**Background**

System integrators build research and pilot workplaces where a person and a robot handle parts together. They need a mobile manipulator: a driven base with one arm and a hand, to which they add tools and electronics. We expect to sell 100 a year. It is a premium product: function and safety come before price, but 100 a year must repay any tooling. The maker is a sheet-metal and machining shop. Its deburring tumbler does not take large sheets.

**Goals**

- Drive in any direction without turning first, at 1.3 m/s.
- Handle 16 kg at the tool flange, hand included, anywhere in reach.
- Reach 700 mm beyond the front of the base, with the flange pointing down 1 m above the floor.
- Grip objects of unknown shape on a single "close" command.
- Let a person guide any load within the rating by hand.
- Keep the arm usable beside people while the base stands; a driving base must stop for them.
- Run 8 hours on one charge.
- Offer a covered space on top, 200 x 120 x 120 mm, for a radio receiver and the buyer's electronics. Radio must get through.
- Give access to fuses and plugs with the arm in place.

**Constraints**

- Pass a clear doorway of 800 mm; length at most 850 mm, leads included.
- Mass at most 175 kg without load.
- Stay put on a 10% ramp with the power off, loaded.
- Indoor workshops with dust and splashes: the arm to IP54. No cables hanging along the arm.
- Tool face to ISO 9409-1-50-4-M6, with an eight-pin M8 socket giving 24 V.
- Emergency stop to IEC 60204-1, category 1.

The designer's answer:

**What the brief asks of the machine**

The hard case is 16 kg held far out in front of a short, light base. At full stretch the flange axis is 478 + 360 + 120 = 958 mm ahead of the arm's vertical axis. The load alone then puts 16 x 9.81 x 0.958 = 150 Nm on the shoulder, before the arm's own weight. The other cases are the same load held to the side, the ramp, and eight hours on one battery.

**Getting sideways through a doorway**

1. *Four mecanum wheels.* Two driven wheels with castors cannot move sideways. Four steered wheels can, but need eight motors, and room for each wheel to swivel. Mecanum wheels need four motors and no steering. The price is 48 rollers.
2. *Wheels.* They are 254 mm across, with twelve rollers at 45 degrees between folded lugs. Each roller's axle is also the spacer between its lugs, so its turned length of 118.6 mm, and not the folds, sets the 0.6 mm end play.
3. *Drives.* Each wheel has a 48 V, 500 W motor with an 8:1 gear, rated at 32 Nm, which is 252 N at the floor. Diagonally two wheels must turn 1.414 times as fast as the robot drives, so 1.3 m/s takes 1.84 m/s at the rim. At 850 degrees/s the rim does 1.88 m/s; with a 10:1 gear it would do 1.5, which is only 1.1 diagonally. The controls hold the robot to 1.5 m/s.

**Where the arm stands, and what keeps it from tipping**

4. *A pedestal 352 mm high, 192 mm ahead of the middle.* The shoulder axis is then 1,033 mm up, and the downward flange reaches 778 mm past the front. An arm bolted straight to the deck would reach 660 mm, and a pedestal in the middle 586 mm; both miss 700. The spare 78 mm lets the base stop short of a bench.
5. *A load-moment limit instead of ballast.* I estimate that the base holds 300 Nm about its front axle, and that 16 kg at full reach ahead asks about 240 Nm. That margin is too thin beside people. A factor of 1.5 would take some 12 kg of ballast at the rear. With my sum of the pieces, 168 kg, that makes 180 kg and breaks the mass limit. So the arm controller holds the moment to 200 Nm. This costs reach straight ahead.
6. *Battery low in the tub and against its rear*, opposite the arm. It weighs 15.5 kg and slides in on acetal rails from the front.

**Carrying the arm's load down to the wheels**

7. *Welded steel tub and tray, 3 mm.* A welded tube frame would need cladding as well; folded sheet is frame and skin in one. The 8 mm aluminium deck lies on the tray's side lips and on four channels, which rest on a bulkhead at each end and a cross beam in the middle. The bulkheads stand 40 mm beyond the tub, so each tub side has a knee under them, 36 mm deep at the root. Without it the tray's 3 mm floor would take that load in bending.
8. *Deck in two halves.* The rear lid comes off while the arm stays on the front half. With the two channels under it lifted out, that uncovers the rear equipment and about a quarter of the power board; the cross beam lies over the board's middle.

**Six joints from one layout**

9. *Hollow joints in three sizes.* A frameless motor, a 101:1 strain-wave gear, a brake and a drive board sit round a tube of 18 mm bore (13 mm in the wrists). Planetary gears are cheaper, but have backlash at the flange and leave less room for a central tube. Cables outside the arm are ruled out by the brief.

| Axis | Needed with 16 kg at the flange | Rated / peak |
|---|---|---|
| Base | acceleration only | 216 / 330 Nm |
| Shoulder | 150 Nm from the load, about 248 with the arm | 216 / 330 Nm |
| Elbow | 16 x 9.81 x 0.48 = 75 Nm, about 115 with the arm | 108 / 150 Nm |
| Wrist 1 | 16 x 9.81 x 0.167 = 26 Nm | 49 / 56 Nm |
| Wrist 2 | 16 x 9.81 x 0.117 = 18 Nm | 49 / 56 Nm |
| Wrist 3 | none with the load on its axis | 49 / 56 Nm |

The levers of shoulder and elbow are for a flange facing up or down; tipped 45 degrees outward it lies 47 mm further out, which adds 7 Nm to both. The shoulder passes its rated torque only near full stretch, the elbow whenever the forearm is nearly level. Both stay under peak; how long the motors can hold that without overheating has to be worked out, and the controller must limit it. Each 100 mm by which the load lies further out adds 16 Nm at a wrist.

10. *Brakes that slip.* A pin drops into a star when power fails. On the large joints the star slips at 4 Nm, or 4 x 101 = 404 Nm at the output. That is above the 330 Nm peak, so it holds the arm yet spares the gear.
11. *Links.* The aluminium tubes are 110 and 85 mm across with 4 mm walls. At 248 Nm the larger sees about 7 MPa, so strength does not set its size.
12. *Seams.* A PTFE ring and a rubber band close each turning seam, and a foam gasket lies under each cap.

**One motor for five fingers**

13. A motor per finger needs five drives and a control scheme. Here one tendon runs from the spool round two sliders to the thumb, and each slider balances a pair of fingers. At the servo's rated 1.2 Nm on a 10.5 mm radius every digit gets 114 N, and free digits go on closing after others have touched.

**Power, signals and people**

14. A 48 V, 30 Ah battery feeds everything through a 45 A fuse; the planned total is 22 + 16 + 4 = 42 A. Up to the elbow each pole has two AWG18 wires, behind a slow 15 A fuse. The wires lie loose between grips, so they can twist through 360 degrees either way; how often they survive it is to be tested.
15. Two laser scanners, a speed monitor and a safety relay stop the base. The force-limited arm works on once the wheels stand. The button and the radio stop halt both, then drop the contactor.

**How it is made at 100 a year**

- Sheet parts: laser-cut and folded, with no press tools. The inner radius of each bend equals the sheet's thickness. Large outer sheets are brushed, which breaks their edges by 0.3 mm.
- Joint housings and elbow: sand-cast A356, then machined. In each housing, gear bay and motor seat share one axis.
- Flanges, shafts, hubs and drums: turned.
- Caps: injection-moulded with draft, in a simple aluminium tool for each of the three sizes. The medium one, at 100 a year, repays its tool slowest.
- Palm, phalanges and wrist parts: nylon powder printing, which gives the tendon slots without tools.
- Circuit boards for joints, power and tool: our own.
- Bought: motors, gears, bearings, battery, computer, wheel amplifiers, sensors and fasteners.

**Order of assembly and service**

1. Press in the clinch nuts; weld and coat the chassis.
2. Fit drives, hubs and wheels.
3. Fit speed monitor, rails and battery, then equipment plate, bulkheads, panels and looms.
4. Fit cross beam, channels, deck with pedestal, lid and rims.
5. Build each joint on the bench. The brake hub is pressed on with the shaft's bare end on an anvil, so no bearing takes the force.
6. Join the arm, thread its wires, bolt it on and close the caps.
7. Fit the hand and plug it into the tool socket.

**Check against the brief**

- Any direction, 1.3 m/s: met ahead and astern, 1.5 m/s with the arm drawn in. **Missed** sideways, where the scanners' fields allow only 0.5 m/s: they need long side fields too, and a tipping test sideways. Diagonally the drives reach 1.88 / 1.414 = 1.33 m/s, but the fields again allow only 0.5, also **missed**: long fields must cover the diagonals. With the arm out it may only creep at 0.15 m/s.
- 16 kg anywhere in reach: **missed** straight ahead, where the limit is about 750 mm from the pedestal's axis. 10 kg goes to full reach. At the sides and rear, 16 kg does too. The pedestal must move back into the spare reach, with ballast up to the 175 kg limit; the gain has to be worked out, and the base must then drive closer to a bench. The force sensor in the load path measures up to 160 N and 10 Nm, and 16 kg alone is 157 N; its overload limit is to be confirmed.
- 700 mm beyond the front: met, 778 mm, though not with 16 kg.
- One-command grip: to be tested. The hand itself grips less than 16 kg. Tests must show how much, and the arm controller then refuse more.
- Guiding by hand: **missed** in part. The 10 Nm force sensor covers loads up to about 7 kg; above that, motor currents must do, to be tested. A sensor for well over 10 x 16 / 7 = 23 Nm and 157 N must replace it, as the person's push comes on top; whether one fits the tool housing has to be checked.
- Safety beside people: designed in, to be tested. But the scanners sit some 270 mm up and can look over someone lying on the floor: they must come lower, or the base needs a safety bumper.
- Category 1 stop: designed in for the wheels, to be tested. Not shown for the arm, whose controller is fed ahead of the contactor: it must be confirmed to cut the power of joints and hand safely after the halt, or get a contactor too.
- 8 hours: to be tested. 1,440 Wh allows 180 W on average; steady heavy lifting empties the battery sooner.
- Covered space: met, 237 x 135 mm inside and over 130 mm high, with an acrylic window for radio, whose range is to be tested.
- Access with the arm on: **missed** in part. The lid opens only the rear half. Most of the power board lies under the cross beam and the front deck, as do the plugs of the computer and the front wheel amplifiers. The board must move back under the lid, where the contactor has to make room and keep its own plugs within reach, and the front deck and its channels need covered openings beside the pedestal; their stiffness has to be worked out.
- Doorway: met, 671 mm wide. Length: met, about 810 mm including the receiver's lead, with the arm folded over the deck.
- Mass: the budget is 155 kg; my sum of the pieces is nearer 168 kg. That isn't proof of 175: the 7 kg left must also carry the changes named here, so the sum has to be redone and the robot weighed.
- 10% ramp: met by calculation with the arm drawn in and the base pointing along or across the slope. The brakes give 4 x 7.2 / 0.127 = 227 N against 180 N at 184 kg. **Missed** when it points diagonally: two of the wheels then take it all, and hold only 160 N. At 175 + 16 = 191 kg the pull is 186 N, so each brake must hold over 186 x 0.127 x 0.707 / 2 = 8.4 Nm. But when the power fails at speed, drag adds some 0.2 m/s² to the brakes, and drawn in with 16 kg the robot tips at 1.75. So each may give at most (1.75 - 0.2) x 184 x 0.127 / 4 = 9.1 Nm. Between 8.4 and 9.1 there is too little room for the spread of a spring brake: the tipping limit has to rise first, and the brake's size has to be worked out from it. Whether both wheels keep their grip on an uneven ramp is to be tested. **Missed** with the arm at its load-moment limit downhill: there the robot tips at about 1 m/s², which is what a 10% ramp amounts to. A safe tilt sensor must keep the arm drawn in and the base at a creep on slopes, and the base off them while the arm is out. A stop at 1 m/s² downhill amounts to 2 m/s² there, and even drawn in, with 16 kg, the robot tips at 1.75. The sensor feels a slope only once the base is on it, perhaps at 1.5 m/s, so the pedestal's move, the ballast or a tighter fold of the arm must raise that to well over 2.
- IP54: **missed** at the arm's foot, which is open through the pedestal to the fan-cooled base: a sealed gland must close it. The rest of the arm is to be tested. The base's air slots need filters and splash guards.
- No cables along the arm: met, they run inside it. Only a short lead joins the hand to the tool socket.
- Tool face and socket: met, four M6 on a 50 mm circle, spigot 63, recess 31.5 and dowel hole 6 mm; eight-pin M8 with 24 V.
- Price: not costed. Nor is it shown that 100 a year repays the tools for caps, castings, roller tyres and bands; quotes must settle that before any is ordered.

Also open: the wheels are unsprung, so uneven floors unload one of them; how much the frame's give evens out has to be worked out, or one axle must pivot. The arm has no hard stops and relies on its encoders, which are absolute over one turn where each axis has two: it needs stops, or a turn count that outlasts a power cut. The power board's three heavy plugs are alike, and only marked sleeves and cut lengths tell them apart. A swap can feed the drives past the contactor, so they must become three kinds that do not fit each other.

None of these changes is in the model below yet. I hold back its release for all of them, and first for the arm's emergency stop, wheel brakes, tilt sensor, tipping limit, force sensor, heavy plugs and the hand's load limit.

design.py (build123d, millimetres) builds the pieces and their assembly, and ends with product, the parts list, where each made piece names the folder of its shop programs. Its other words: bodies: what moves as one, the first standing still; joins: how the copies of a body hold; joints: a tree, each at 0 in the pose drawn; stops: copies that meet at the end of a range; couples: gears, screws, belts and cables; rolls: how it runs on the floor; cables: drawn only; order: each copy with the way it comes from, and how far; show: about six seconds of the product at work; along: threaded on before the wire is fixed; yearly: how many are made in a year; spec: the ratings, loads, sizes and flows of such a product; drives: what moves each axis; tools: tool points with their payload; harnesses: wires and cables with their ends, holds and runs, cut to length. Part 1 of 5:

FILE: design.py
"""Mobile manipulator: a mecanum-wheeled steel base, a six-axis 16 kg arm on a pedestal and a tendon-driven hand."""
import math
from dataclasses import dataclass
from functools import cache

from build123d import *


# ---------------------------------------------------------------- arm
ARM_X, PEDESTAL_HEIGHT = 192, 352
SHOULDER_HEIGHT, UPPER_ARM, FOREARM = 180.7, 478.4, 360
SHOULDER_OFFSET, ELBOW_OFFSET, WRIST_OFFSET = 176, 137, 174.15
WRIST_LENGTH, TOOL_LENGTH = 119.85, 116.55
WRIST_STEP = WRIST_OFFSET - SHOULDER_OFFSET + ELBOW_OFFSET
PAN, UPPER_ARM_RISE, FOREARM_RISE, WRIST_RISE = 4, 19.3, -79.5, -1.5
GEAR_RATIO = 101


@dataclass(frozen=True)
class ShaftEnd:
    """What a motor shaft carries at its cap end; the large and medium joints have the same"""
    name: str
    tube_bearing: tuple   # number, outside
    circlip: tuple        # DIN 471: groove diameter, thickness
    encoder: tuple        # reader, its radius between the two pole tracks, radius of the ring


LARGE_END = ShaftEnd("Large", (6704, 27), (28.6, 1.5), ("iC-MU150", 13.5, 17.25))
SMALL_END = ShaftEnd("Small", (6702, 21), (23.9, 1.2), ("iC-MU", 11.25, 14.5))


@dataclass(frozen=True)
class JointSize:
    """One size of arm joint. z runs from the seam to the cap and x along the branch."""
    name: str
    radius: float         # housing
    crossing: float       # seam to the branch's axis
    crown: float          # branch's axis to the top of the cap
    rim_slope: float      # of the face under the cap
    spigot: tuple         # radius, length
    seam_screws: tuple    # thread, length, count
    gear_radii: tuple     # pitch circle, roller race, outside
    gear_levels: tuple    # tops of circular spline, inner ring, outer ring and flexspline brim
    output_screws: tuple  # thread, length, count, radius
    gear_screws: tuple
    shield_screws: tuple
    stator: tuple         # bore radius, outer radius, bottom, top
    rotor_seat: float     # radius
    bearing: tuple        # number, bore, outside
    torque: tuple         # rated and peak, N m
    speed: float          # degrees a second
    gear_grams: tuple     # flexspline, wave generator, circular spline, outer and inner ring
    motor_grams: tuple    # stator, rotor
    end: ShaftEnd
    clutch_newtons: int   # of the brake's spring: the star slips at 4, 1.9 and 0.7 N m, a fifth over what the peak torque needs

    @property
    def band_seat(self):
        return self.radius - 1.5

    @property
    def band_length(self):
        return self.spigot[1] - 1.5

    @property
    def tube_radius(self):
        return self.bearing[1] / 2 - 2.5

    @property
    def hub_radius(self):
        """Of the brake hub, and of the shaft under its seal."""
        return self.bearing[1] / 2 + 2.5

    @property
    def clutch_radius(self):
        return self.hub_radius + 6

    @property
    def cam_top(self):
        return self.gear_levels[0] + 5

    @property
    def seal_plate_radius(self):
        return self.gear_screws[3] - self.gear_screws[0]

    @property
    def branch_eye(self):
        return self.radius - 12, 5

    @property
    def shield_z(self):
        return self.stator[3] + 3

    @property
    def shield_top(self):
        return self.shield_z + BEARING_WIDTH

    @property
    def board_z(self):
        return self.shield_top + LOWER_POST

    @property
    def board_radius(self):
        return self.radius - 7.5

    @property
    def board_flat(self):
        return self.radius - 19

    @property
    def lead_radius(self):
        return self.stator[1] - 5.5

    @property
    def brake_radius(self):
        return self.bearing[2] / 2 + 11


LARGE = JointSize("Large", 75, 82, 94, 16, (67.5, 13), (4, 12, 12), (40.5, 53, 66), (20, 38, 40, 44),
                  (5, 35, 12, 47), (5, 35, 12, 60.5), (4, 16, 6, 64), (40, 57.5, 66, 105), 22, (6805, 25, 37), (216, 330), 120,
                  (210, 500, 410, 660, 460), (800, 270), LARGE_END, 345)
MEDIUM = JointSize("Medium", 58, 66, 74, 19, (50.5, 13), (4, 12, 10), (31.5, 41.5, 52), (16, 30, 32, 35),
                   (4, 30, 10, 36.5), (4, 25, 10, 47), (4, 16, 6, 48), (28, 42.5, 47, 74), 18, (6805, 25, 37), (108, 150), 180,
                   (105, 210, 195, 335, 225), (400, 130), LARGE_END, 165)
SMALL = JointSize("Small", 45, 58, 60, 21, (39, 10), (3, 10, 8), (25, 33, 40.5), (13, 23, 25, 28),
                  (3, 25, 8, 29), (3, 20, 8, 37), (3, 12, 6, 35.5), (19, 30, 31, 51), 13, (6804, 20, 32), (49, 56), 180,
                  (62, 100, 95, 138, 105), (200, 60), SMALL_END, 70)
LARGE_BRANCH, MEDIUM_BRANCH = SHOULDER_OFFSET - LARGE.crossing, 74
SMALL_BRANCH, LONG_BRANCH = WRIST_LENGTH - SMALL.crossing, WRIST_STEP - SMALL.crossing
HOUSING_WALL, SEAM_GAP, RIM_RISE, CROTCH_BLEND = 4.5, 2, 6, 4
CAP_WALL, CAP_TILT, CAP_GAP, CAP_BEAD, BAND_THICKNESS, HEAD_SUNK = 2.5, 4, 1, 1, 2, 0.3
GASKET, LEAD_HOLE = 1.5, 8.5  # foam that the cap squeezes by a third; for the motor's leads
BEARING_WIDTH, FLANGE_FACE, FLANGE_SEAT = 7, 4, -6
BEARING_FLOAT, TUBE_BEARING_WIDTH, SEAL_WIDTH, SEAL_DEPTH, SEAL_PLATE, SEAL_PLAY = 1.2, 4, 4, 3.5, 1.5, 0.08
LOWER_POST, BOARD, MIDDLE_POST, BRIDGE, UPPER_POST, BRIDGE_EYE = 20, 1.6, 10, 3, 12, 7
DRIVE_SOCKETS = {"J1": (1, 27), "J2": (18, 15), "J3": (19, -14), "J4": (-13, 25)}  # on the small board, and to scale on the others
LARGE_MOTOR_SOCKET, MEDIUM_FEED_SOCKET = (30, -22), (26.5, 21.5)
STAR_LIFT, STAR_THICKNESS, BRAKE_ANGLE, BRAKE_STROKE = 12, 3, 120, 3
TIE_POST_X, TIE_POST = -30, 70  # in the foot
CLUTCH_SEAT, PRESSURE_PLATE, LINING, HUB_HEIGHT = 5, 1.5, 1, 18
ENCODER_RING, ENCODER_GAP = 1.2, 1.3  # from the board: a reader 0.9 high and 0.4 of air
PRESS, SLIP, SEAM_PLAY, BAND_STRETCH = 0.03, 0.02, 0.06, 0.9  # on the radius: press fit, pilot, spigot of a seam, rubber band
FOOT_RADIUS, FOOT_CIRCLE, FOOT_SEAT, FOOT_HEIGHT = 95, 85, 22, SHOULDER_HEIGHT - LARGE.crossing
ELBOW_BEND, ELBOW_IN, ELBOW_OUT = 58.5, ELBOW_OFFSET - MEDIUM.crossing, 75
LINK_WALL, LINK_PILOT, LINK_RING = 4, 8, 16
TOOL_RADIUS, TOOL_FACE = 44.5, TOOL_LENGTH - SMALL.crossing
TOOL_WEB, SENSOR_Z, SENSOR_TOP, TOOL_POST, TOOL_BOARD_RADIUS = 34, 38, 46, 6, 33
TOOL_CIRCLE, TOOL_FLAT, VENT_FLAT_Z, VENT_SUNK, VENT_Z = 25, 16, 20, 2, 23.5
TOOL_SOCKET_Z, TOOL_SOCKET_SUNK, TOOL_SOCKET_PITCH = 21, 1, 0.5  # IEC 61076-2-104 panel socket, fixing thread M8 x 0.5


@dataclass(frozen=True)
class Link:
    """A stock tube between a flare, at the larger joint, and an end ring. z runs from seam to seam."""
    name: str
    near: JointSize
    far: JointSize
    radius: float
    length: float

    @property
    def flare(self):
        return 1.2 * (self.near.radius - self.radius)

    @property
    def tube_ends(self):
        return self.flare + 18, self.length - LINK_RING


UPPER_LINK = Link("Upper arm", LARGE, MEDIUM, 55, UPPER_ARM - LARGE_BRANCH - MEDIUM_BRANCH)
FORE_LINK = Link("Forearm", MEDIUM, SMALL, 42.5, FOREARM - ELBOW_OUT - SMALL_BRANCH)

# ---------------------------------------------------------------- hand
HAND_Z, CHEEK_RADIUS, CHEEK_IN, CHEEK_OUT, FORK_BASE = 38, 31, 26, 36, 8
KNUCKLE_FACE, KNUCKLE_WALL, HEEL_X, PALM_TOP, PAD = 30, 6, 45, 58, 2.5
TANG_SIZE, TANG_END, TANG_PLAY = (18, 26), -20, 2
PALM_ROWS = [(HEEL_X, 60, 17), (75, 86, 15), (118, 92, 19), (143, 92, 36)]  # x, width, back of the hand
FINGER_X, FINGER_Z, FINGER_Y = 153, 48, {"index": 33, "middle": 11, "ring": -11, "little": -33}
THUMB_AT, THUMB_RISE, THUMB_SWING, THUMB_STUB = (55, 38, 72), 120, 15, 22  # it curls across the palm, and its tip meets those of index and middle finger
PHALANX, FINGER_RADIUS, FINGER_WIDTH, TONGUE, FORK_DEPTH = 32, 8.5, 18, 8, 9.3
TENDON, TENDON_SLOT, SLOT_FLOOR = 1, 3.4, 2.8  # braided UHMWPE, 1900 N, with spliced eyes; it touches only sheaves and steel pins
FINGER_SHEAVE, FINGER_SHEAVE_RIM, FINGER_SHEAVE_WIDTH, FINGER_GROOVE, SHEAVE_PIN = 2.8, 3.2, 3, 1, 2  # radii to the tendon's middle and to the rim
BONE_SHEAVE, KNUCKLE_SHEAVE = (PHALANX / 2, 6.5), (-11.6, 8.8)  # along the open digit and toward its curl: from a bone's root, and from a knuckle of the palm
FAIRLEAD, FAIRLEAD_SETBACK, THUMB_FAIRLEAD_SETBACK = 2.5, 6.5, 8
LIGAMENT, LIGAMENT_ARM = 3, 5.5
FINGER_CURL, FULL_CURL, CURL_STOP, THUMB_SHARE = 30, 75, 90, 0.6
SERVO_X, SERVO_SIZE, SPOOL_RADIUS, HORN_RADIUS = 95, (36, 36, 27), 10, 9
TENDON_FLOOR, TENDON_PLATE, ROOM_FRONT, SHEAVE_RADIUS, SHEAVE_WIDTH, SHIM = 50, 3, 139, 5, 4, 0.5
SLIDER_X, SLIDER_Y, SLIDER_PITCH, SLIDER_LINK = 124.5, 22, 13, 1.5  # with the hand open
SHEAVE_LIFT = SLIDER_LINK + SHIM
SLIDER_HEIGHT = SHEAVE_WIDTH + 2 * SHEAVE_LIFT
FIXED_SHEAVES = [(71.5, 2 * SHEAVE_RADIUS - SLIDER_Y), (63.5, -SLIDER_Y), (63.5, SLIDER_Y - 2 * SHEAVE_RADIUS)]

# ---------------------------------------------------------------- wheels
WHEEL_RADIUS, WHEELBASE, TRACK = 127, 440, 550
ROLLERS, ROLLER_SLANT, ROLLER_RADIUS, ROLLER_LENGTH, ROLLER_CROWN = 12, 45, 17.5, 116, 232
ROLLER_CIRCLE = WHEEL_RADIUS - ROLLER_RADIUS
CORE_RADIUS, CORE_END, CORE_BARREL, AXLE_RADIUS, BUSH_FLANGE, END_PLAY = 12, 7, 44, 4, 1, 0.6
DRUM_WIDTH, DRUM_BORE, DRUM_RADIUS, WHEEL_PLATE = 108, 64, 76, 3
DRUM_CIRCLE, HUB_CIRCLE, TOOTH_ROOT, TOOTH_TIP, TAB_RADIUS = 70, 43, 87, 114, 7
AXLE_LENGTH = ROLLER_LENGTH + 2 * BUSH_FLANGE + END_PLAY  # its screws draw both lugs onto its ends, so sheet and folds have no say in the end play
HUB_START, HUB_BORE_END, HUB_FLANGE = 19, 44, 14
DRIVE_CIRCLE, DRIVE_FLANGE, DRIVE_SPIGOT, DRIVE_NOSE = 60, 14, 28, 6

# ---------------------------------------------------------------- base
BODY_X, BODY_Y, BODY_BOTTOM, DECK_TOP = 360, 290, 325, 500  # half length, half width, heights
RIM_DEPTH, RIM_LIP, DECK, PLATE, PANEL = 52, 14, 8, 3, 2
EDGE_BREAK = 0.3  # on the cut edges of the outer sheets
TRAY_X, TRAY_Y, FLOOR, DECK_Z = BODY_X - PANEL, BODY_Y - PANEL, BODY_BOTTOM + PLATE, DECK_TOP - DECK
TRAY_LIP, BULKHEAD_LIP, STIFFENER_Y, STIFFENER_WIDTH, STIFFENER_DEPTH = 50, 45, 100, 132, 30
DECK_SEAM, BEAM_Y, BEAM_DEPTH = 0.6, 265, 40
TUB_X, TUB_Y, TUB_BOTTOM = 318, 140, 68
KNEE_DEPTH, KNEE_TIP = 36, 8  # of the tub's sides under the tray's overhang, at the tub and at the tray's end
DOOR_DEPTH, DOOR_TOP, DOOR_BEVEL = 27, 245, 17
DECK_COLUMNS = [x - 25 * math.copysign(1, x) for x in range(-350, 351, 100)]
DECK_ROWS, STIFFENER_X = range(-250, 251, 100), (DECK_COLUMNS[4] + DECK_COLUMNS[-1]) / 2
RIM_SCREWS_X, RIM_SCREWS_Y, RIM_SCREW_Z = (-255, -55, 60, 165, 295), (-205, 205), 459
PANEL_Y, PANEL_Z, PANEL_HEIGHT, PANEL_PITCH = 282, 386, 118, 107
FAN_Y, FAN_SIZE, FAN_HOLES = 218, 80, 71.5
BOX_AT, BOX_SIZE, BOX_SHEET = (-120, 72), (240, 138, 140), 1.5
LAMP_X, LAMP_Y, LAMP_RADIUS = 294, 197, 29
SCANNER_X, SCANNER_Y, SCANNER_RADIUS, SCANNER_BODY = 272, 226, 50, 26
LUG_X, LUG_REACH, LUG = 158, 22, 12
PEDESTAL_FLANGE, PEDESTAL_LIP, PEDESTAL_WALL, PEDESTAL_CIRCLE = 24, 3, 3, 75
DECK_HOLE, BOX_HOLE = 60, 20  # for the grommets
AERIAL_Z, AERIAL_LENGTH = 215, 195
BATTERY_SIZE, RAIL, RAIL_Y, DOUBLER = (440, 180, 152), 12, 70, 8
RAIL_SIZE, RAIL_RAMP, GUIDE_Y, GUIDE_HEIGHT = (600, 30), (15, 3), BATTERY_SIZE[1] / 2 + 2, 24
RIB_X, RIB_TOP = 125, 255  # the battery lies behind the front rib, against the arm's weight
SHELF_SIZE, SHELF_TOP = (470, 270), FLOOR + 4
POWER_BOARD_SIZE, POWER_POST, BAR_Y, BAR_POST, BAR = (190, 100), 10, 57, 90, 5
BAR_TOP, BAR_TABS, TAB_TIE, TIE_PITCH, TIE_MOUNT = SHELF_TOP + BAR_POST + BAR, (176, 212, 242, 258), 15, 50, 7
MONITOR_Z, SPEED_LEAD_Z, SPEED_LEAD_TIES, WHEEL_TIE_Z, WHEEL_TIES = 282, 308, range(120, -211, -110), 265, {"motor": 24, "encoder": 46}
LOAD_MOMENT, WHEEL_BRAKE, PACK_FUSE, WHEEL_AMPS, CONVERTER_AMPS = 200, 0.9, 45, 22, 2  # N m about the front axle, N m at the motor, A
ARM_AMPS, ARM_SURGE, CONTROLLER_AMPS, CONTROLLER_FUSE = 15, 21, 16, 20  # the arm controller's output, steady and for 2 s; its input
MAIN_AMPS = WHEEL_AMPS + CONTROLLER_AMPS + 2 * CONVERTER_AMPS
BUS_PINS = ("+48V", "GND", "BUS_A", "BUS_B")  # from the elbow on
TWIN_BUS_PINS = ("+48V", "GND", "BUS_A", "+48V", "GND", "BUS_B")  # up to the elbow each pole has two contacts and two wires
POWER_SOCKETS = {"J1": (-84, -18), "J2": (-34, -22), **{f"J{3 + k}": (17 * k - 17, -8) for k in range(4)}, "J7": (-62, 34), "J8": (-52, 15), "J9": (-68, 18), "J10": (-84, 30),
                 **{f"J{11 + k}": (18 * k - 26, 18) for k in range(7)}, "J18": (-74, -37)}

# ================================================================ features used throughout
PITCH = {3: 0.5, 4: 0.7, 5: 0.8, 6: 1, 8: 1.25}
CLEARANCE = {3: 3.4, 4: 4.5, 5: 5.5, 6: 6.6, 8: 9}
ON_BASE = (Align.CENTER, Align.CENTER, Align.MIN)
FLIP = Rot(180, 0, 0)
SIDES = (-1, 1)


def sin(degrees):
    return math.sin(math.radians(degrees))


def cos(degrees):
    return math.cos(math.radians(degrees))


def tan(degrees):
    return math.tan(math.radians(degrees))


def seat(at, out=(0, 0, 1), across=None):
    """A place whose z points out of the work: a screw's head bears there, and its hole runs along -z."""
    return Plane(origin=at, x_dir=across or ((0, 1, 0) if out[0] else (1, 0, 0)), z_dir=out).location


def circle_seats(radius, count, z=0, start=0, down=False):
    return [Rot(0, 0, start + 360 * k / count) * Pos(radius, 0, z) * (FLIP if down else Pos()) for k in range(count)]


def corner_seats(x, y, z=0):
    return [Pos(sx * x, sy * y, z) for sx in SIDES for sy in SIDES]


def radial_seat(radius, z, angle):
    return Rot(0, 0, angle) * Pos(radius, 0, z) * Rot(0, 90, 0)


def deeper(seats, depth):
    return [place * Pos(0, 0, -depth) for place in seats]


def within(frame, seats):
    return [frame * place for place in seats]


def outline(points, plane=Plane.XY):
    """A closed sketch through (u, v) or (u, v, corner radius)."""
    points = list(points)
    if sum(a[0] * b[1] - b[0] * a[1] for a, b in zip(points, points[1:] + points[:1])) < 0:
        points.reverse()
    with BuildSketch(plane) as sketch:
        Polygon(*[p[:2] for p in points], align=None)
        for u, v, radius in (p for p in points if len(p) == 3):
            fillet(sketch.vertices().sort_by_distance((u, v, 0))[0], radius)
    return sketch.sketch


def half_section(points):
    """The (radius, z) section of a turned shape."""
    return outline(points, Plane.XZ)


def ring_section(inner, outer, bottom, top):
    return half_section([(inner, bottom), (outer, bottom), (outer, top), (inner, top)])


def folded_section(points, thickness, plane):
    """The section of folded sheet that lies to the left of its outer line; the inner bend radius is the thickness."""
    normals = [(Vector(b) - Vector(a)).normalized().rotate(Axis.Z, 90) for a, b in zip(points, points[1:])]
    outer, inner = [], []
    for k, point in enumerate(points):
        before, after = normals[max(k - 1, 0)], normals[min(k, len(normals) - 1)]
        shifted = Vector(point) + (before + after) * (thickness / (1 + before.dot(after)))
        bend = 0 < k < len(normals)
        outer.append((*point, 2 * thickness) if bend else point)
        inner.append((shifted.X, shifted.Y, thickness) if bend else (shifted.X, shifted.Y))
    return outline(outer + inner[::-1], plane)


def break_edges(sheet, outward, size):
    """Chamfers the cut edges of the side of a sheet that faces outward, on round its folds. Small holes lie under heads and flanges, and stay square."""
    if not size:
        return
    skin = [sheet.faces().filter_by(lambda face: face.normal_at().dot(Vector(outward)) > 0.999).sort_by(SortBy.AREA)[-1]]
    for face in skin:
        for edge in face.outer_wire().edges():
            beyond = next(other for other in sheet.faces() if other != face and edge in other.edges())
            if beyond not in skin and beyond.normal_at(edge @ 0.5).dot(face.normal_at(edge @ 0.5)) > 0.999:
                skin.append(beyond)
    edges = [edge for face in skin for edge in face.edges() if not edge.is_closed or edge.radius > 20]
    chamfer([edge for edge in edges if edges.count(edge) == 1], size)


def form_tool(points):
    with BuildPart() as tool:
        revolve(half_section(points), Axis.Z)
    return tool.part


def cut_form(seats, points):
    tool = form_tool(points)
    with Locations(*seats):
        add(tool, mode=Mode.SUBTRACT)


def drill(seats, diameter, depth, above=0):
    cut_form(seats, [(0, above), (diameter / 2, above), (diameter / 2, -depth), (0, -depth)])


def tap_blind(seats, thread, depth):
    """A thread over its tap drill, which goes three pitches deeper and ends in the drill's point."""
    core, bottom = round(thread - PITCH[thread], 1) / 2, depth + 3 * PITCH[thread]
    cut_form(seats, [(0, 0), (thread / 2, 0), (thread / 2, -depth), (core, -depth), (core, -bottom), (0, -bottom - core / tan(59))])


def countersink(seats, thread, depth, above=1.4):
    """The seat of an ISO 10642 head."""
    head, hole = 1.12 * thread, CLEARANCE[thread] / 2
    cut_form(seats, [(0, above), (head + above, above), (hole, hole - head), (hole, -depth), (0, -depth)])


# ================================================================ standard parts
SOCKET_HEAD = {3: 5.5, 4: 7, 5: 8.5, 6: 10, 8: 13}
BUTTON_HEAD = {3: 5.7, 4: 7.6, 5: 9.5, 6: 10.5, 8: 14}
HEX_KEY = {3: 2, 4: 2.5, 5: 3, 6: 4, 8: 5}
SPACER_FLATS = {3: 5.5, 4: 7, 5: 8}
WASHER = {4: (4.3, 9, 0.8), 6: (6.4, 12, 1.6)}  # ISO 7089: bore, outside, thickness
LIMITER = {4: 6.5, 6: 9}  # steel sleeves that carry a screw's preload through nylon
CLINCH = {3: (4.2, 6.3, 1.5), 4: (5.4, 7.9, 2), 5: (6.4, 8.7, 2)}  # self-clinching nuts: hole, body, height


def make_screw(kind, d, length):
    shank, key = [(d / 2, 0.1 * d - length), (0.4 * d, -length), (0, -length)], HEX_KEY[round(d)]
    if kind == "Cap":
        head, top, key = SOCKET_HEAD[d] / 2, d, key + (0.5 if d < 5 else 1)
        points = [(0, top), (0.9 * head, top), (head, 0.9 * top), (head, 0), (d / 2, 0)]
    elif kind == "Countersunk":
        head, top = 1.12 * d, 0
        points = [(0, 0), (head, 0), (d / 2, d / 2 - head)]
    elif kind == "Flanged":
        head, top = BUTTON_HEAD[d] / 2, 0.55 * d
        points = [(0, top), (0.42 * head, top), (0.8 * head, 0.65 * top), (0.95 * head, 0.2 * d), (1.18 * d, 0.2 * d), (1.18 * d, 0), (d / 2, 0)]
    elif kind == "Tapping":
        head, top, shank = 0.95 * d, 0.83 * d, [(d / 2, 0.8 * d - length), (0.1 * d, -length), (0, -length)]
        points = [(0, top), (0.62 * d, top), (head, 0.48 * d), (head, 0), (d / 2, 0)]
    else:
        head, top = BUTTON_HEAD[d] / 2, 0.55 * d
        points = [(0, top), (0.42 * head, top), (0.9 * head, 0.42 * top), (head, 0.15 * top), (head, 0), (d / 2, 0)]
    with BuildPart() as screw:
        revolve(half_section(points + shank), Axis.Z)
        with BuildSketch(Plane.XY.offset(top)):
            RegularPolygon(key / 2, 6, major_radius=False)
        extrude(amount=-0.4 * d, mode=Mode.SUBTRACT)
    return screw.part


def make_dowel(d, length):
    with BuildPart() as dowel:
        Cylinder(d / 2, length, align=ON_BASE)
        chamfer(dowel.edges().filter_by(GeomType.CIRCLE), 0.1 * d)
    return dowel.part


def make_spacer(d, length, stud):
    """Hexagon spacer: a stud below z = 0, a thread in its top."""
    with BuildPart() as spacer:
        with BuildSketch():
            RegularPolygon(SPACER_FLATS[d] / 2, 6, major_radius=False)
        extrude(amount=length)
        revolve(ring_section(0, d / 2, -stud, 0), Axis.Z)
        drill([Pos(0, 0, length)], d, min(length - 1, 2.5 * d))
    return spacer.part


def make_set_screw(d, length):
    with BuildPart() as screw:
        revolve(half_section([(0, 0), (d / 2, 0), (d / 2, 0.12 * d - length), (0.38 * d, -length), (0, -length)]), Axis.Z)
        with BuildSketch():
            RegularPolygon(0.22 * d, 6, major_radius=False)
        extrude(amount=-0.6 * d, mode=Mode.SUBTRACT)
    return screw.part


def make_nut(d, flats, height):
    with BuildPart() as nut:
        with BuildSketch():
            RegularPolygon(flats / 2, 6, major_radius=False)
            Circle(d / 2, mode=Mode.SUBTRACT)
        extrude(amount=height)
    return nut.part


def make_insert(d, length):
    with BuildPart() as insert:
        revolve(ring_section(d / 2, d / 2 + 0.5, -length, 0), Axis.Z)
    return insert.part


def make_clinch_nut(d):
    hole, body, height = CLINCH[d]
    with BuildPart() as nut:
        revolve(half_section([(d / 2, -0.9), (hole / 2, -0.9), (hole / 2, 0), (body / 2, 0), (body / 2, height), (d / 2, height)]), Axis.Z)
    return nut.part


def clinch_holes(nuts, thickness):
    """nuts: thread -> the seats on the face that the screws come from."""
    for thread, seats in nuts.items():
        drill(seats, CLINCH[thread][0], thickness)


def make_ring(inner, outer, height):
    with BuildPart() as ring:
        revolve(ring_section(inner, outer, 0, height), Axis.Z)
    return ring.part


def make_wave_spring(inner, outer, thickness, height):
    """Three waves, as it sits."""
    with BuildPart() as wave:
        for angle in range(0, 121, 20):
            low = (height - thickness) * (1 - cos(3 * angle)) / 2
            add(Rot(0, 0, angle) * ring_section(inner, outer, low, low + thickness))
        loft(ruled=True)
    with BuildPart() as spring:
        with PolarLocations(0, 3):
            add(wave.part)
    return spring.part


def make_circlip(groove, thickness):
    lugs = [Rot(0, 0, 13 * side) * Pos(groove / 2 + 2.4, 0, thickness) for side in SIDES]
    with BuildPart() as clip:
        with BuildSketch():
            with Locations((-0.7, 0)):
                Circle(groove / 2 + 2.6)
            with Locations(*deeper(lugs, thickness)):
                Circle(2.2)
            Circle(groove / 2, mode=Mode.SUBTRACT)
            Rectangle(groove, 2.6, align=(Align.MIN, Align.CENTER), mode=Mode.SUBTRACT)
        extrude(amount=thickness)
        drill(lugs, 2, thickness)
    return clip.part


# ================================================================ arm joints
def seam_seats(j):
    """The radial screws under a band; z = 0 is the seam and the socket lies below it."""
    count = j.seam_screws[2]
    return [radial_seat(j.band_seat - HEAD_SUNK, 0.5 - j.spigot[1] / 2, (k + 0.5) * 360 / count) for k in range(count)]


def spigot_seats(j):
    return deeper(seam_seats(j), j.band_seat - HEAD_SUNK - j.spigot[0])


def output_seats(j, z=FLANGE_SEAT):
    return circle_seats(j.output_screws[3], j.output_screws[2], z, down=True)


def gear_seats(j, z):
    return circle_seats(j.gear_screws[3], j.gear_screws[2], z, down=True)


def shield_seats(j, z):
    return circle_seats(j.shield_screws[3], j.shield_screws[2], z, 30)


def retainer_seats(j, z):
    return circle_seats(j.bearing[2] / 2 + 4.5, 3, z, 60)


def post_seats(j, z):
    count = 4 if j is LARGE else 3
    return circle_seats(j.radius - 12 if j is SMALL else j.radius - 14, count, z, 180 / count)


def branch_mouth(j, branch):
    return Pos(branch, 0, j.crossing) * Rot(0, 90, 0)


def rim_plane(j):
    """The slanted face under the cap, highest over the branch."""
    return Plane(Pos(0, 0, j.crossing + j.radius + RIM_RISE - j.radius * tan(j.rim_slope)) * Rot(0, -j.rim_slope, 0))


def cut_socket(j, mouth):
    """The bore that takes a spigot, the seat of the band and the countersunk holes under it."""
    bore, depth = j.spigot[0], j.spigot[1] + 1
    cut_form([mouth], [(0, 0), (bore + 0.5, 0), (bore, -0.5), (bore, -depth), (0, -depth)])
    cut_form([mouth], [(j.band_seat, 0), (j.radius + 1, 0), (j.radius + 1, -j.band_length), (j.band_seat, -j.band_length)])
    countersink(within(mouth, seam_seats(j)), j.seam_screws[0], 9)


def housing_skin(j, branch, bottom, top):
    """Barrel and branch, blended where they meet."""
    with BuildPart() as skin:
        with BuildSketch(Plane((0, 0, bottom), x_dir=(-1, 0, 0))):
            Circle(j.radius)
        extrude(amount=top - bottom)
        with BuildSketch(Plane(branch_mouth(j, 0))):
            Circle(j.radius - 1)
        extrude(amount=branch)
        fillet(skin.edges().filter_by(GeomType.BSPLINE), CROTCH_BLEND)
    return skin.part


def branch_room(j, branch):
    """The cored hollow of the branch, and the trough and window by which the wires reach the board."""
    radius, floor = j.spigot[0] + 1, 0.62 * j.radius
    with BuildPart() as room:
        with BuildSketch(Plane(branch_mouth(j, floor))):
            Circle(radius)
        extrude(amount=branch - j.spigot[1] - floor)
        Cylinder(j.radius - 1.5, 4 * j.radius, rotation=(0, 0, 180), align=ON_BASE, mode=Mode.SUBTRACT)
        lintel = j.crossing + 0.93 * radius
        for back, sill in ((floor, j.shield_top + 6), (j.stator[1] + 6, j.crossing - 10)):
            with BuildSketch(Plane.YZ.offset(back)):
                with Locations((0, (sill + lintel) / 2)):
                    RectangleRounded(0.7 * j.radius, lintel - sill, 8)
            extrude(amount=j.radius - back)
    return room.part


def housing_bore(j, top):
    """Gear bay, seat of the seal plate, throat, stator seat, seat of the end shield and the room for the board."""
    gear, shoulder = j.gear_radii[2], j.gear_levels[3]
    _, stator, stator_z, _ = j.stator
    throat, room = stator - 3, j.radius - HOUSING_WALL
    return [(0, SEAM_GAP), (gear + 0.8, SEAM_GAP), (gear, SEAM_GAP + 0.8), (gear, shoulder), (j.seal_plate_radius, shoulder), (j.seal_plate_radius, shoulder + SEAL_PLATE),
            (throat, shoulder + SEAL_PLATE), (throat, stator_z), (stator, stator_z), (stator, j.shield_z - 0.8), (stator + 0.8, j.shield_z), (room, j.shield_z), (room, top), (0, top)]


def joint_housing(j, branch):
    top = j.crossing + j.crown
    with BuildPart() as housing:
        add(housing_skin(j, branch, SEAM_GAP, top))
        split(bisect_by=rim_plane(j), keep=Keep.BOTTOM)
        revolve(half_section(housing_bore(j, top)), Axis.Z, mode=Mode.SUBTRACT)
        add(branch_room(j, branch), mode=Mode.SUBTRACT)
        cut_socket(j, branch_mouth(j, branch))
        thread, length = j.gear_screws[:2]
        tap_blind(gear_seats(j, j.gear_levels[3]), thread, j.gear_levels[0] + length + 3 - j.gear_levels[3])
        thread, length = j.shield_screws[:2]
        tap_blind(shield_seats(j, j.shield_z), thread, length - BEARING_WIDTH + 1.5)
    return housing.part


def output_flange_blank(j):
    """The front bearing slides in its pocket, H7, on a wave washer; the rear bearing alone locates the shaft."""
    spigot, length = j.spigot[0] - SEAM_PLAY, j.spigot[1]
    tube, mouth, pocket, spline = j.tube_radius, j.tube_radius - 1, j.bearing[2] / 2 + SLIP / 2, j.gear_radii[1]
    lip, floor = j.spigot[0] + 2, FLANGE_FACE - BEARING_WIDTH - BEARING_FLOAT
    with BuildPart() as flange:
        revolve(half_section([
            (mouth, -length, 1), (spigot - 0.8, -length), (spigot, 0.8 - length), (spigot, 0), (lip, 0), (lip, 1.6), (spline + 2.5, 1.6),
            (spline + 2.5, FLANGE_FACE + 3), (spline + 0.5, FLANGE_FACE + 3), (spline, FLANGE_FACE + 2.5), (spline, FLANGE_FACE),
            (pocket + 0.5, FLANGE_FACE), (pocket, FLANGE_FACE - 0.5), (pocket, floor), (tube + 0.3, floor), (tube, floor - 0.3),
            (tube, 1.2 - length), (mouth, 1.2 - length)]), Axis.Z)
    return flange.part


TIE_POST_SEAT = Pos(TIE_POST_X, 0, -LARGE.spigot[1]) * FLIP


def joint_output_flange(j):
    thread, length = j.output_screws[0], j.spigot[1]
    with BuildPart() as flange:
        add(output_flange_blank(j))
        drill(output_seats(j), CLEARANCE[thread], FLANGE_FACE - FLANGE_SEAT)
        drill(output_seats(j, -length), 2 * thread, length + FLANGE_SEAT)
        tap_blind(spigot_seats(j), j.seam_screws[0], 7.5)
        if j is LARGE:
            tap_blind([TIE_POST_SEAT], 4, 7.5)
    return flange.part


def joint_cable_tube(j):
    """Turns with the output: it shields the wires from the motor shaft, and carries the output encoder beside a bearing in the brake hub."""
    bore, outer, bottom, top = j.tube_radius - 1, j.tube_radius - SLIP, 1.2 - j.spigot[1], j.board_z + BOARD + 7
    with BuildPart() as tube:
        revolve(half_section([(bore, bottom + 0.4), (bore + 0.4, bottom), (outer - 0.2, bottom), (outer, bottom + 0.6), (outer, top - 0.6), (outer - 0.2, top),
                              (bore + 0.4, top), (bore, top - 0.4)]), Axis.Z)
    return tube.part


def joint_motor_shaft(j):
    """The wave generator is pressed up to the shoulder of the seal's track."""
    journal, bore, cam = j.bearing[1] / 2 + 0.004, j.tube_radius + 0.5, j.bearing[1] / 2 + 1.5 + PRESS
    track, rotor, collar = j.hub_radius, j.rotor_seat - SLIP, j.rotor_seat + 1.5
    bottom, rotor_z, top = FLANGE_FACE - BEARING_WIDTH, j.stator[2] + 3, j.shield_top + STAR_LIFT
    with BuildPart() as shaft:
        revolve(half_section([
            (bore, bottom), (journal - 0.5, bottom), (journal, bottom + 0.5), (journal, FLANGE_FACE), (cam - 0.4, FLANGE_FACE), (cam, FLANGE_FACE + 0.8),
            (cam, j.cam_top), (track - 0.3, j.cam_top), (track, j.cam_top + 1), (track, rotor_z - 3), (collar, rotor_z - 3), (collar, rotor_z), (rotor, rotor_z),
            (rotor, j.stator[3] - 2.5), (rotor - 0.5, j.stator[3] - 2), (cam, j.stator[3] - 2), (cam, j.shield_z), (journal, j.shield_z),
            (journal, top - 0.5), (journal - 0.5, top), (bore, top)]), Axis.Z)
    return shaft.part


def joint_seal_plate(j):
    """Closes the flexspline's hat, so that the grease stays in the reducer."""
    face, outer, pocket = j.gear_levels[3], j.seal_plate_radius - SEAL_PLAY, j.hub_radius + SEAL_DEPTH
    with BuildPart() as plate:
        revolve(half_section([(pocket + 0.4, face - SEAL_WIDTH), (pocket + 2.5, face - SEAL_WIDTH), (pocket + 2.5, face), (outer, face), (outer, face + SEAL_PLATE),
                              (j.hub_radius + 1, face + SEAL_PLATE), (j.hub_radius + 1, face), (pocket, face), (pocket, face - SEAL_WIDTH + 0.6)]), Axis.Z)
    return plate.part


def joint_end_shield(j):
    pocket, pilot, outer = j.bearing[2] / 2 - 0.01, j.stator[1] - SLIP, j.radius - HOUSING_WALL - 1  # the pocket is N7
    bottom, depth = j.shield_z - 2, BEARING_WIDTH + 2
    with BuildPart() as shield:
        revolve(half_section([(pocket - 1.5, bottom), (pilot - 0.5, bottom), (pilot, bottom + 0.5), (pilot, j.shield_z), (outer, j.shield_z),
                              (outer, j.shield_top - 0.5), (outer - 0.5, j.shield_top), (pocket + 0.5, j.shield_top), (pocket, j.shield_top - 0.5),
                              (pocket, j.shield_z), (pocket - 1.5, j.shield_z)]), Axis.Z)
        drill(shield_seats(j, j.shield_top), CLEARANCE[j.shield_screws[0]], depth)
        drill(retainer_seats(j, j.shield_top) + post_seats(j, j.shield_top), 3, depth)
        drill(circle_seats(j.brake_radius, 1, j.shield_top, BRAKE_ANGLE), 4, depth)
        drill([Pos(j.lead_radius, 0, j.shield_top)], LEAD_HOLE, depth)
    return shield.part


def joint_retainer(j):
    with BuildPart() as retainer:
        with BuildSketch():
            Circle(j.bearing[2] / 2 + 3)
            with Locations(*retainer_seats(j, 0)):
                SlotOverall(11, 9)
            Circle(j.bearing[2] / 2 - 1.5, mode=Mode.SUBTRACT)
        extrude(amount=1.5)
        drill(retainer_seats(j, 1.5), CLEARANCE[3], 1.5)
    return retainer.part


def joint_brake_star(j):
    with BuildPart() as star:
        with BuildSketch():
            Circle(j.brake_radius - 7)
            with PolarLocations(j.brake_radius - 5, 6, 30):
                SlotOverall(14, 5)
            Circle(j.hub_radius + 0.15, mode=Mode.SUBTRACT)
        extrude(amount=STAR_THICKNESS)
    return star.part


def joint_brake_hub(j):
    """The star is squeezed between two linings against its flange. Two flats drive the pressure plate; the top takes the tube's bearing and the motor's encoder ring."""
    bore, outer, pocket, recess = j.bearing[1] / 2 - SLIP, j.hub_radius, j.end.tube_bearing[1] / 2 + SLIP / 2, j.end.encoder[2] + SLIP
    groove, groove_z = j.end.circlip[0] / 2, CLUTCH_SEAT - j.end.circlip[1] - 0.1
    flange_z, ring_z = STAR_LIFT + STAR_THICKNESS + LINING, LOWER_POST - ENCODER_GAP - ENCODER_RING
    with BuildPart() as hub:
        revolve(half_section([(bore + 0.4, 0), (outer - 1, 0), (outer, 1), (outer, groove_z), (groove, groove_z), (groove, CLUTCH_SEAT), (outer, CLUTCH_SEAT), (outer, flange_z),
                              (j.clutch_radius, flange_z), (j.clutch_radius, HUB_HEIGHT), (recess, HUB_HEIGHT), (recess, ring_z), (pocket, ring_z),
                              (pocket, STAR_LIFT + 1), (bore, STAR_LIFT + 1), (bore, 0.4)]), Axis.Z)
        with Locations(*[(0, side * outer, 0) for side in SIDES]):
            Box(outer, 2, STAR_LIFT - LINING / 2, align=ON_BASE, mode=Mode.SUBTRACT)
    return hub.part


def joint_pressure_plate(j):
    with BuildPart() as plate:
        Cylinder(j.clutch_radius, PRESSURE_PLATE, align=ON_BASE)
        with BuildSketch():
            Circle(j.hub_radius + 0.15)
            Rectangle(2 * j.clutch_radius, 2 * j.hub_radius - 1.7, mode=Mode.INTERSECT)
        extrude(amount=PRESSURE_PLATE, mode=Mode.SUBTRACT)
    return plate.part


def joint_wire_bridge(j):
    """Stands on the board's posts. Its two eyes grip the wires from the tube and from the branch, so that their twist never reaches a plug."""
    eyes, posts = [Vector(), Vector(j.branch_eye)], [place.position for place in post_seats(j, 0)[-2:]]
    with BuildPart() as bridge:
        with BuildSketch():
            for a, b in (posts, (eyes[0], (posts[0] + posts[1]) / 2), eyes):
                SlotCenterPoint((a + b) / 2, b, 5)
            with Locations(*posts):
                Circle(4.2)
            with Locations(*eyes):
                Circle(BRIDGE_EYE / 2 + 2.5)
        extrude(amount=BRIDGE)
        drill([Pos(at) for at in posts], CLEARANCE[3], 0, above=BRIDGE)
        drill([Pos(at) for at in eyes], BRIDGE_EYE, 0, above=BRIDGE)
    return bridge.part


def joint_drive_board(j):
    with BuildPart() as board:
        with BuildSketch():
            Circle(j.board_radius)
            split(bisect_by=Plane.YZ.offset(j.board_flat), keep=Keep.BOTTOM)
            Circle(j.tube_radius + 0.7, mode=Mode.SUBTRACT)
        extrude(amount=BOARD)
        drill(post_seats(j, BOARD), 3.2, BOARD)
    return board.part


def cap_body(j, wall):
    """A drum from the slanted rim to a rounded crown that leans a little the same way."""
    crown = Plane(Pos(0.04 * j.radius, 0, j.crossing + j.crown - wall) * Rot(0, -CAP_TILT, 0))
    with BuildPart() as body:
        with BuildSketch(rim_plane(j).offset(CAP_GAP - 0.1 * wall)):
            Ellipse((j.radius - wall) / cos(j.rim_slope), j.radius - wall)
        with BuildSketch(crown):
            Circle(0.94 * j.radius - wall)
        loft(ruled=True)
        fillet(body.faces().sort_by(Axis.Z)[-1].edges(), 0.12 * j.radius - wall)
    return body.part


CAP_WELL = [(0, 20), (3.6, 20), (3.25, 0), (1.8, 0), (1.7, -4), (0, -4)]  # of a screw, with draft
CAP_NOTCH = 7


def cap_seats(j):
    return post_seats(j, j.board_z + BOARD + MIDDLE_POST + BRIDGE + UPPER_POST + 4)


def cap_notch(place, width):
    with BuildPart() as notch:
        with BuildSketch(Plane(place)):
            SlotCenterPoint((10, 0), (0, 0), width)
        extrude(amount=20, taper=-1.5)
    return notch.part


def cap_bead(j):
    """The lip round the rim."""
    with BuildPart() as bead:
        for rise, radius in ((0, j.radius + CAP_BEAD), (1.5, j.radius + 0.8 * CAP_BEAD), (3, j.radius - CAP_BEAD)):
            with BuildSketch(Plane(Pos(0, 0, rise) * rim_plane(j).offset(CAP_GAP).location)):
                Ellipse(radius / cos(j.rim_slope), radius)
        loft(ruled=True)
        add(cap_body(j, CAP_WALL), mode=Mode.SUBTRACT)
    return bead.part


def joint_cap(j):
    with BuildPart() as cap:
        add(cap_body(j, 0))
        add(cap_body(j, CAP_WALL), mode=Mode.SUBTRACT)
        for place in deeper(cap_seats(j), 4):
            ceiling = j.crossing + j.crown - 2.3 + place.position.X * tan(CAP_TILT)
            with Locations(place):
                Cone(4.75, 5, ceiling - place.position.Z, align=ON_BASE)
        if j is LARGE:  # its wells run out through the edge of the crown as notches
            for place in cap_seats(j):
                add(cap_notch(place * Pos(0, 0, -CAP_WALL), CAP_NOTCH + 3.4) & cap_body(j, CAP_WALL / 2))
                add(cap_notch(place, CAP_NOTCH), mode=Mode.SUBTRACT)
        cut_form(cap_seats(j), CAP_WELL)
        add(cap_bead(j))
    return cap.part


def joint_gasket(j):
    with BuildPart() as gasket:
        with BuildSketch():
            Ellipse((j.radius - 0.3) / cos(j.rim_slope), j.radius - 0.3)
            Ellipse((j.radius - HOUSING_WALL) / cos(j.rim_slope), j.radius - HOUSING_WALL, mode=Mode.SUBTRACT)
        extrude(amount=GASKET)
    return gasket.part


def joint_slide_ring(j):
    return make_ring(j.spigot[0] + 2 - PRESS - SLIP, j.band_seat, SEAM_GAP - 0.1)


def joint_band(j):
    return make_ring(j.band_seat - BAND_STRETCH, j.band_seat + BAND_THICKNESS, j.band_length + 1)


def make_large_housing():
    return joint_housing(LARGE, LARGE_BRANCH)


def make_medium_housing():
    return joint_housing(MEDIUM, MEDIUM_BRANCH)


def make_small_housing():
    return joint_housing(SMALL, SMALL_BRANCH)


def make_long_small_housing():
    return joint_housing(SMALL, LONG_BRANCH)


def make_large_output_flange():
    return joint_output_flange(LARGE)


def make_medium_output_flange():
    return joint_output_flange(MEDIUM)


def make_small_output_flange():
    return joint_output_flange(SMALL)


def make_large_cable_tube():
    return joint_cable_tube(LARGE)


def make_medium_cable_tube():
    return joint_cable_tube(MEDIUM)


def make_small_cable_tube():
    return joint_cable_tube(SMALL)


def make_large_motor_shaft():
    return joint_motor_shaft(LARGE)


def make_medium_motor_shaft():
    return joint_motor_shaft(MEDIUM)


def make_small_motor_shaft():
    return joint_motor_shaft(SMALL)


def make_large_end_shield():
    return joint_end_shield(LARGE)


def make_medium_end_shield():
    return joint_end_shield(MEDIUM)


def make_small_end_shield():
    return joint_end_shield(SMALL)


def make_large_retainer():
    return joint_retainer(LARGE)


def make_small_retainer():
    return joint_retainer(SMALL)


def make_large_brake_star():
    return joint_brake_star(LARGE)


def make_small_brake_star():
    return joint_brake_star(SMALL)


def make_large_brake_hub():
    return joint_brake_hub(LARGE)


def make_large_pressure_plate():
    return joint_pressure_plate(LARGE)


def make_small_brake_hub():
    return joint_brake_hub(SMALL)


def make_small_pressure_plate():
    return joint_pressure_plate(SMALL)


def make_large_seal_plate():
    return joint_seal_plate(LARGE)


def make_medium_seal_plate():
    return joint_seal_plate(MEDIUM)


def make_small_seal_plate():
    return joint_seal_plate(SMALL)


def make_large_wire_bridge():
    return joint_wire_bridge(LARGE)


def make_medium_wire_bridge():
    return joint_wire_bridge(MEDIUM)


def make_small_wire_bridge():
    return joint_wire_bridge(SMALL)


def make_large_drive_board():
    return joint_drive_board(LARGE)


def make_medium_drive_board():
    return joint_drive_board(MEDIUM)


def make_small_drive_board():
    return joint_drive_board(SMALL)


def make_large_cap():
    return joint_cap(LARGE)

def make_medium_cap():
    return joint_cap(MEDIUM)


def make_small_cap():
    return joint_cap(SMALL)


def make_large_gasket():
    return joint_gasket(LARGE)


def make_medium_gasket():
    return joint_gasket(MEDIUM)


def make_small_gasket():
    return joint_gasket(SMALL)


def make_large_slide_ring():
    return joint_slide_ring(LARGE)


def make_medium_slide_ring():
    return joint_slide_ring(MEDIUM)


def make_small_slide_ring():
    return joint_slide_ring(SMALL)


def make_large_band():
    return joint_band(LARGE)


def make_medium_band():
    return joint_band(MEDIUM)


def make_small_band():
    return joint_band(SMALL)


# The bought parts of a joint, sized after catalogue units of their class
def make_circular_spline(j):
    with BuildPart() as spline:
        revolve(ring_section(j.gear_radii[0] + 0.2, j.gear_radii[1] - SLIP, FLANGE_FACE, j.gear_levels[0]), Axis.Z)
        drill(output_seats(j, FLANGE_FACE), CLEARANCE[j.output_screws[0]], j.gear_levels[0])
    return spline.part


def make_roller_inner_ring(j):
    (pitch, race, _), (bottom, top, *_) = j.gear_radii, j.gear_levels
    middle = (bottom + top) / 2
    with BuildPart() as ring:
        revolve(half_section([(pitch + 0.6, bottom), (race, bottom), (race, middle - 1.5), (race + 1.5, middle), (race, middle + 1.5), (race, top), (pitch + 0.6, top)]), Axis.Z)
        drill(output_seats(j, bottom), j.output_screws[0], top - bottom - 1)
    return ring.part


def make_roller_outer_ring(j):
    race, outer = j.gear_radii[1] + 0.05, j.gear_radii[2] - SLIP
    bottom, middle, top = j.gear_levels[0] + 1, sum(j.gear_levels[:2]) / 2, j.gear_levels[2]
    with BuildPart() as ring:
        revolve(half_section([(race, bottom), (outer, bottom), (outer, top), (race, top), (race, middle + 1.5), (race + 1.5, middle), (race, middle - 1.5)]), Axis.Z)
        drill(gear_seats(j, bottom), CLEARANCE[j.gear_screws[0]], top)
    return ring.part


def make_flexspline(j):
    (pitch, race, outer), (_, _, brim, top) = j.gear_radii, j.gear_levels
    with BuildPart() as hat:
        revolve(half_section([(pitch - 0.7, FLANGE_FACE + 1), (pitch, FLANGE_FACE + 1), (pitch, top - 1.7), (race, top - 1.7), (race, brim), (outer - 0.5, brim),
                              (outer - 0.5, top), (race, top), (race, top - 1), (pitch - 0.7, top - 1)]), Axis.Z)
        drill(gear_seats(j, brim), CLEARANCE[j.gear_screws[0]], top)
    return hat.part


def make_wave_generator(j):
    bore, outer, bottom, top = j.bearing[1] / 2 + 1.5, j.gear_radii[0] - 0.8, FLANGE_FACE + 1, j.gear_levels[0]
    with BuildPart() as cam:
        revolve(half_section([(bore, bottom), (outer, bottom), (outer, top), (bore + 5, top), (bore + 5, j.cam_top), (bore, j.cam_top)]), Axis.Z)
    return cam.part


def make_stator(j):
    """Twelve wound teeth in a laminated ring."""
    bore, outer, bottom, top = j.stator
    with BuildPart() as stator:
        revolve(half_section([(bore, bottom), (outer - 0.6, bottom), (outer - SLIP, bottom + 0.6), (outer - SLIP, top), (bore, top)]), Axis.Z)
        with Locations(*circle_seats(bore, 12, bottom, 15)):
            Box(outer - bore, 2, top - bottom, align=ON_BASE, mode=Mode.SUBTRACT)
    return stator.part


def make_shaft_seal(j):
    lip, outer = j.hub_radius - 0.04, j.hub_radius + SEAL_DEPTH + 0.04
    with BuildPart() as seal:
        revolve(half_section([(outer - 1, 0), (outer, 0), (outer, SEAL_WIDTH), (lip + 0.8, SEAL_WIDTH), (lip, 1.2), (lip, 0.6), (lip + 1, 0.6),
                              (lip + 1.6, SEAL_WIDTH - 1), (outer - 1, SEAL_WIDTH - 1)]), Axis.Z)
    return seal.part


def encoder_screw_seat(j):
    return radial_seat(j.tube_radius - SLIP + 3, ENCODER_RING + 2, 205)


def make_output_encoder_ring(j):
    with BuildPart() as ring:
        revolve(ring_section(j.tube_radius, j.end.encoder[2], 0, ENCODER_RING), Axis.Z)
        revolve(ring_section(j.tube_radius, j.tube_radius + 3.5, ENCODER_RING, ENCODER_RING + 4), Axis.Z)
        drill([encoder_screw_seat(j)], 2, 4, above=1)
    return ring.part


def make_brake_solenoid():
    with BuildPart() as solenoid:
        revolve(half_section([(0, -6), (2, -6), (2, 0), (6, 0), (6, 11), (2.05, 11), (2.05, 5 + BRAKE_STROKE), (3.05, 5 + BRAKE_STROKE), (3.05, 2), (0, 2)]), Axis.Z)
    return solenoid.part


def make_brake_pin():
    with BuildPart() as pin:
        revolve(half_section([(0, 2), (3, 2), (3, 5), (2, 5), (2, 11.2), (1.7, 11.5), (0, 11.5)]), Axis.Z)
    return pin.part


# ================================================================ foot, tubes, elbow and tool flange
FOOT_MOUTH = Pos(0, 0, FOOT_HEIGHT)
FOOT_PLUG = radial_seat(FOOT_RADIUS, 10, -90)
ELBOW_MOUTHS = (Pos(0, 0, ELBOW_IN), Pos(ELBOW_OUT, 0, 0) * Rot(0, 90, 0))
TOOL_SOCKET = radial_seat(TOOL_RADIUS - TOOL_SOCKET_SUNK, TOOL_SOCKET_Z, 180)
TOOL_VENT, VENT_FLAT = (radial_seat(TOOL_RADIUS - VENT_SUNK, z, -90) for z in (VENT_Z, VENT_FLAT_Z))
SENSOR_LEAD, WIRE_CLIP_EYE = (0, 27), (-6, 0, -1.25)


def foot_seats(z):
    return circle_seats(FOOT_CIRCLE, 4, z, 45)


def foot_dowels(z, down=False):
    return circle_seats(FOOT_CIRCLE, 2, z, down=down)


def sensor_seats(z):
    return circle_seats(34, 6, z, down=True)


def flange_seats(z):
    return circle_seats(37, 6, z, 30)


def tool_post_seats(z):
    return circle_seats(28, 3, z, 30, down=True)


def tool_seats(z):
    return circle_seats(TOOL_CIRCLE, 4, z, 45)  # ISO 9409-1-50-4-M6


def make_foot():
    neck = FOOT_HEIGHT - LARGE.band_length
    with BuildPart() as foot:
        revolve(half_section([(74, 0), (FOOT_RADIUS - 0.5, 0), (FOOT_RADIUS, 0.5), (FOOT_RADIUS, 22, 40), (LARGE.radius, neck), (LARGE.radius, FOOT_HEIGHT),
                              (62, FOOT_HEIGHT), (62, neck - 10), (74, 8)]), Axis.Z)
        cut_socket(LARGE, FOOT_MOUTH)
        drill(foot_seats(FOOT_SEAT), 8.5, FOOT_SEAT)
        with BuildSketch(Plane.XY.offset(FOOT_SEAT)):
            with Locations(*foot_seats(0)):
                SlotCenterPoint((10, 0), (0, 0), 18)
        extrude(amount=FOOT_HEIGHT, mode=Mode.SUBTRACT)
        cut_form(foot_dowels(0, down=True), [(0, 0), (4.05, 0), (4.05, -10), (0, -10 - 4.05 / tan(59))])
        drill([FOOT_PLUG], 11, 30)
    return foot.part


def make_foot_plug():
    with BuildPart() as plug:
        revolve(half_section([(0, -8), (5, -8), (5.54, -7), (5.54, 0), (7.5, 0), (7.5, 1.5, 1), (0, 1.5)]), Axis.Z)
    return plug.part


def link_flare(link):
    """A spigot with radial threads, the flare, and a pilot for the tube."""
    j, (spigot, length), end = link.near, link.near.spigot, link.tube_ends[0]
    pilot = link.radius - LINK_WALL - 0.2
    with BuildPart() as flare:
        revolve(half_section([
            (spigot - 7, -length), (spigot - 0.8, -length), (spigot - SEAM_PLAY, 0.8 - length), (spigot - SEAM_PLAY, 0), (j.band_seat, 0), (j.band_seat, 1.2),
            (j.radius - 0.5, 1.2), (j.radius - 0.5, 6, 6), (link.radius, 6 + link.flare, 30), (link.radius, end), (pilot, end), (pilot, end + LINK_PILOT - 0.8),
            (pilot - 0.8, end + LINK_PILOT), (pilot - 3, end + LINK_PILOT), (pilot - 3, 10 + link.flare), (spigot - 7, 2)]), Axis.Z)
        drill(spigot_seats(j), j.seam_screws[0], 9)
    return flare.part


def link_tube(link):
    with BuildPart() as tube:
        revolve(ring_section(link.radius - LINK_WALL, link.radius, *link.tube_ends), Axis.Z)
    return tube.part


def link_end_ring(link):
    j, spigot, seam, start = link.far, link.far.spigot[0], link.length, link.tube_ends[1]
    pilot, end = link.radius - LINK_WALL - 0.2, seam + j.spigot[1]
    with BuildPart() as ring:
        revolve(half_section([
            (pilot - 3, start - LINK_PILOT), (pilot - 0.8, start - LINK_PILOT), (pilot, start - LINK_PILOT + 0.8), (pilot, start), (link.radius, start),
            (link.radius, seam - 10, 12), (j.radius - 0.5, seam - 4, 4), (j.radius - 0.5, seam - 1.2), (j.band_seat, seam - 1.2), (j.band_seat, seam),
            (spigot - SEAM_PLAY, seam), (spigot - SEAM_PLAY, end - 0.8), (spigot - 0.8, end), (spigot - 6, end), (spigot - 6, seam - 2), (pilot - 3, start)]), Axis.Z)
        drill(within(Pos(0, 0, seam) * FLIP, spigot_seats(j)), j.seam_screws[0], 9)
    return ring.part


def make_upper_arm_flare():
    return link_flare(UPPER_LINK)


def make_upper_arm_tube():
    return link_tube(UPPER_LINK)


def make_upper_arm_end_ring():
    return link_end_ring(UPPER_LINK)


def make_forearm_flare():
    return link_flare(FORE_LINK)


def make_forearm_tube():
    return link_tube(FORE_LINK)


def make_forearm_end_ring():
    return link_end_ring(FORE_LINK)


def elbow_body(radius, end_radius, past=0):
    """A quarter bend with a straight to each mouth."""
    with BuildPart() as body:
        with BuildSketch(Plane.XY.offset(ELBOW_BEND)):
            Circle(radius)
        revolve(axis=Axis((ELBOW_BEND, 0, ELBOW_BEND), (0, -1, 0)), revolution_arc=90)
        for mouth, reach in zip(ELBOW_MOUTHS, (ELBOW_IN, ELBOW_OUT)):
            with Locations(mouth * Pos(0, 0, ELBOW_BEND - reach)):
                Cylinder(end_radius, reach + past - ELBOW_BEND, align=ON_BASE)
    return body.part


def make_elbow_fitting():
    outer = MEDIUM.radius - 1
    with BuildPart() as elbow:
        add(elbow_body(outer, outer))
        add(elbow_body(outer - HOUSING_WALL, MEDIUM.spigot[0]), mode=Mode.SUBTRACT)
        for mouth in ELBOW_MOUTHS:
            cut_socket(MEDIUM, mouth)
    return elbow.part


def make_tool_housing():
    bore, skirt = SMALL.spigot[0], SENSOR_TOP - 0.5
    with BuildPart() as housing:
        revolve(half_section([(bore, 0), (TOOL_RADIUS, 0), (TOOL_RADIUS, skirt), (41.5, skirt), (41.5, SENSOR_Z), (12.5, SENSOR_Z), (12, SENSOR_Z - 0.5),
                              (12, TOOL_WEB), (bore, TOOL_WEB)]), Axis.Z)
        cut_socket(SMALL, FLIP)
        drill(sensor_seats(TOOL_WEB), CLEARANCE[4], 4)
        drill(tool_post_seats(TOOL_WEB), 3, 4)
        drill([Pos(*SENSOR_LEAD, SENSOR_Z)], 8, 4)
        with Locations(TOOL_SOCKET, VENT_FLAT):
            Box(TOOL_FLAT, TOOL_RADIUS, 5, align=ON_BASE, mode=Mode.SUBTRACT)
        drill([TOOL_SOCKET], 8, 8)
        drill([TOOL_VENT], 4, 8)
    return housing.part
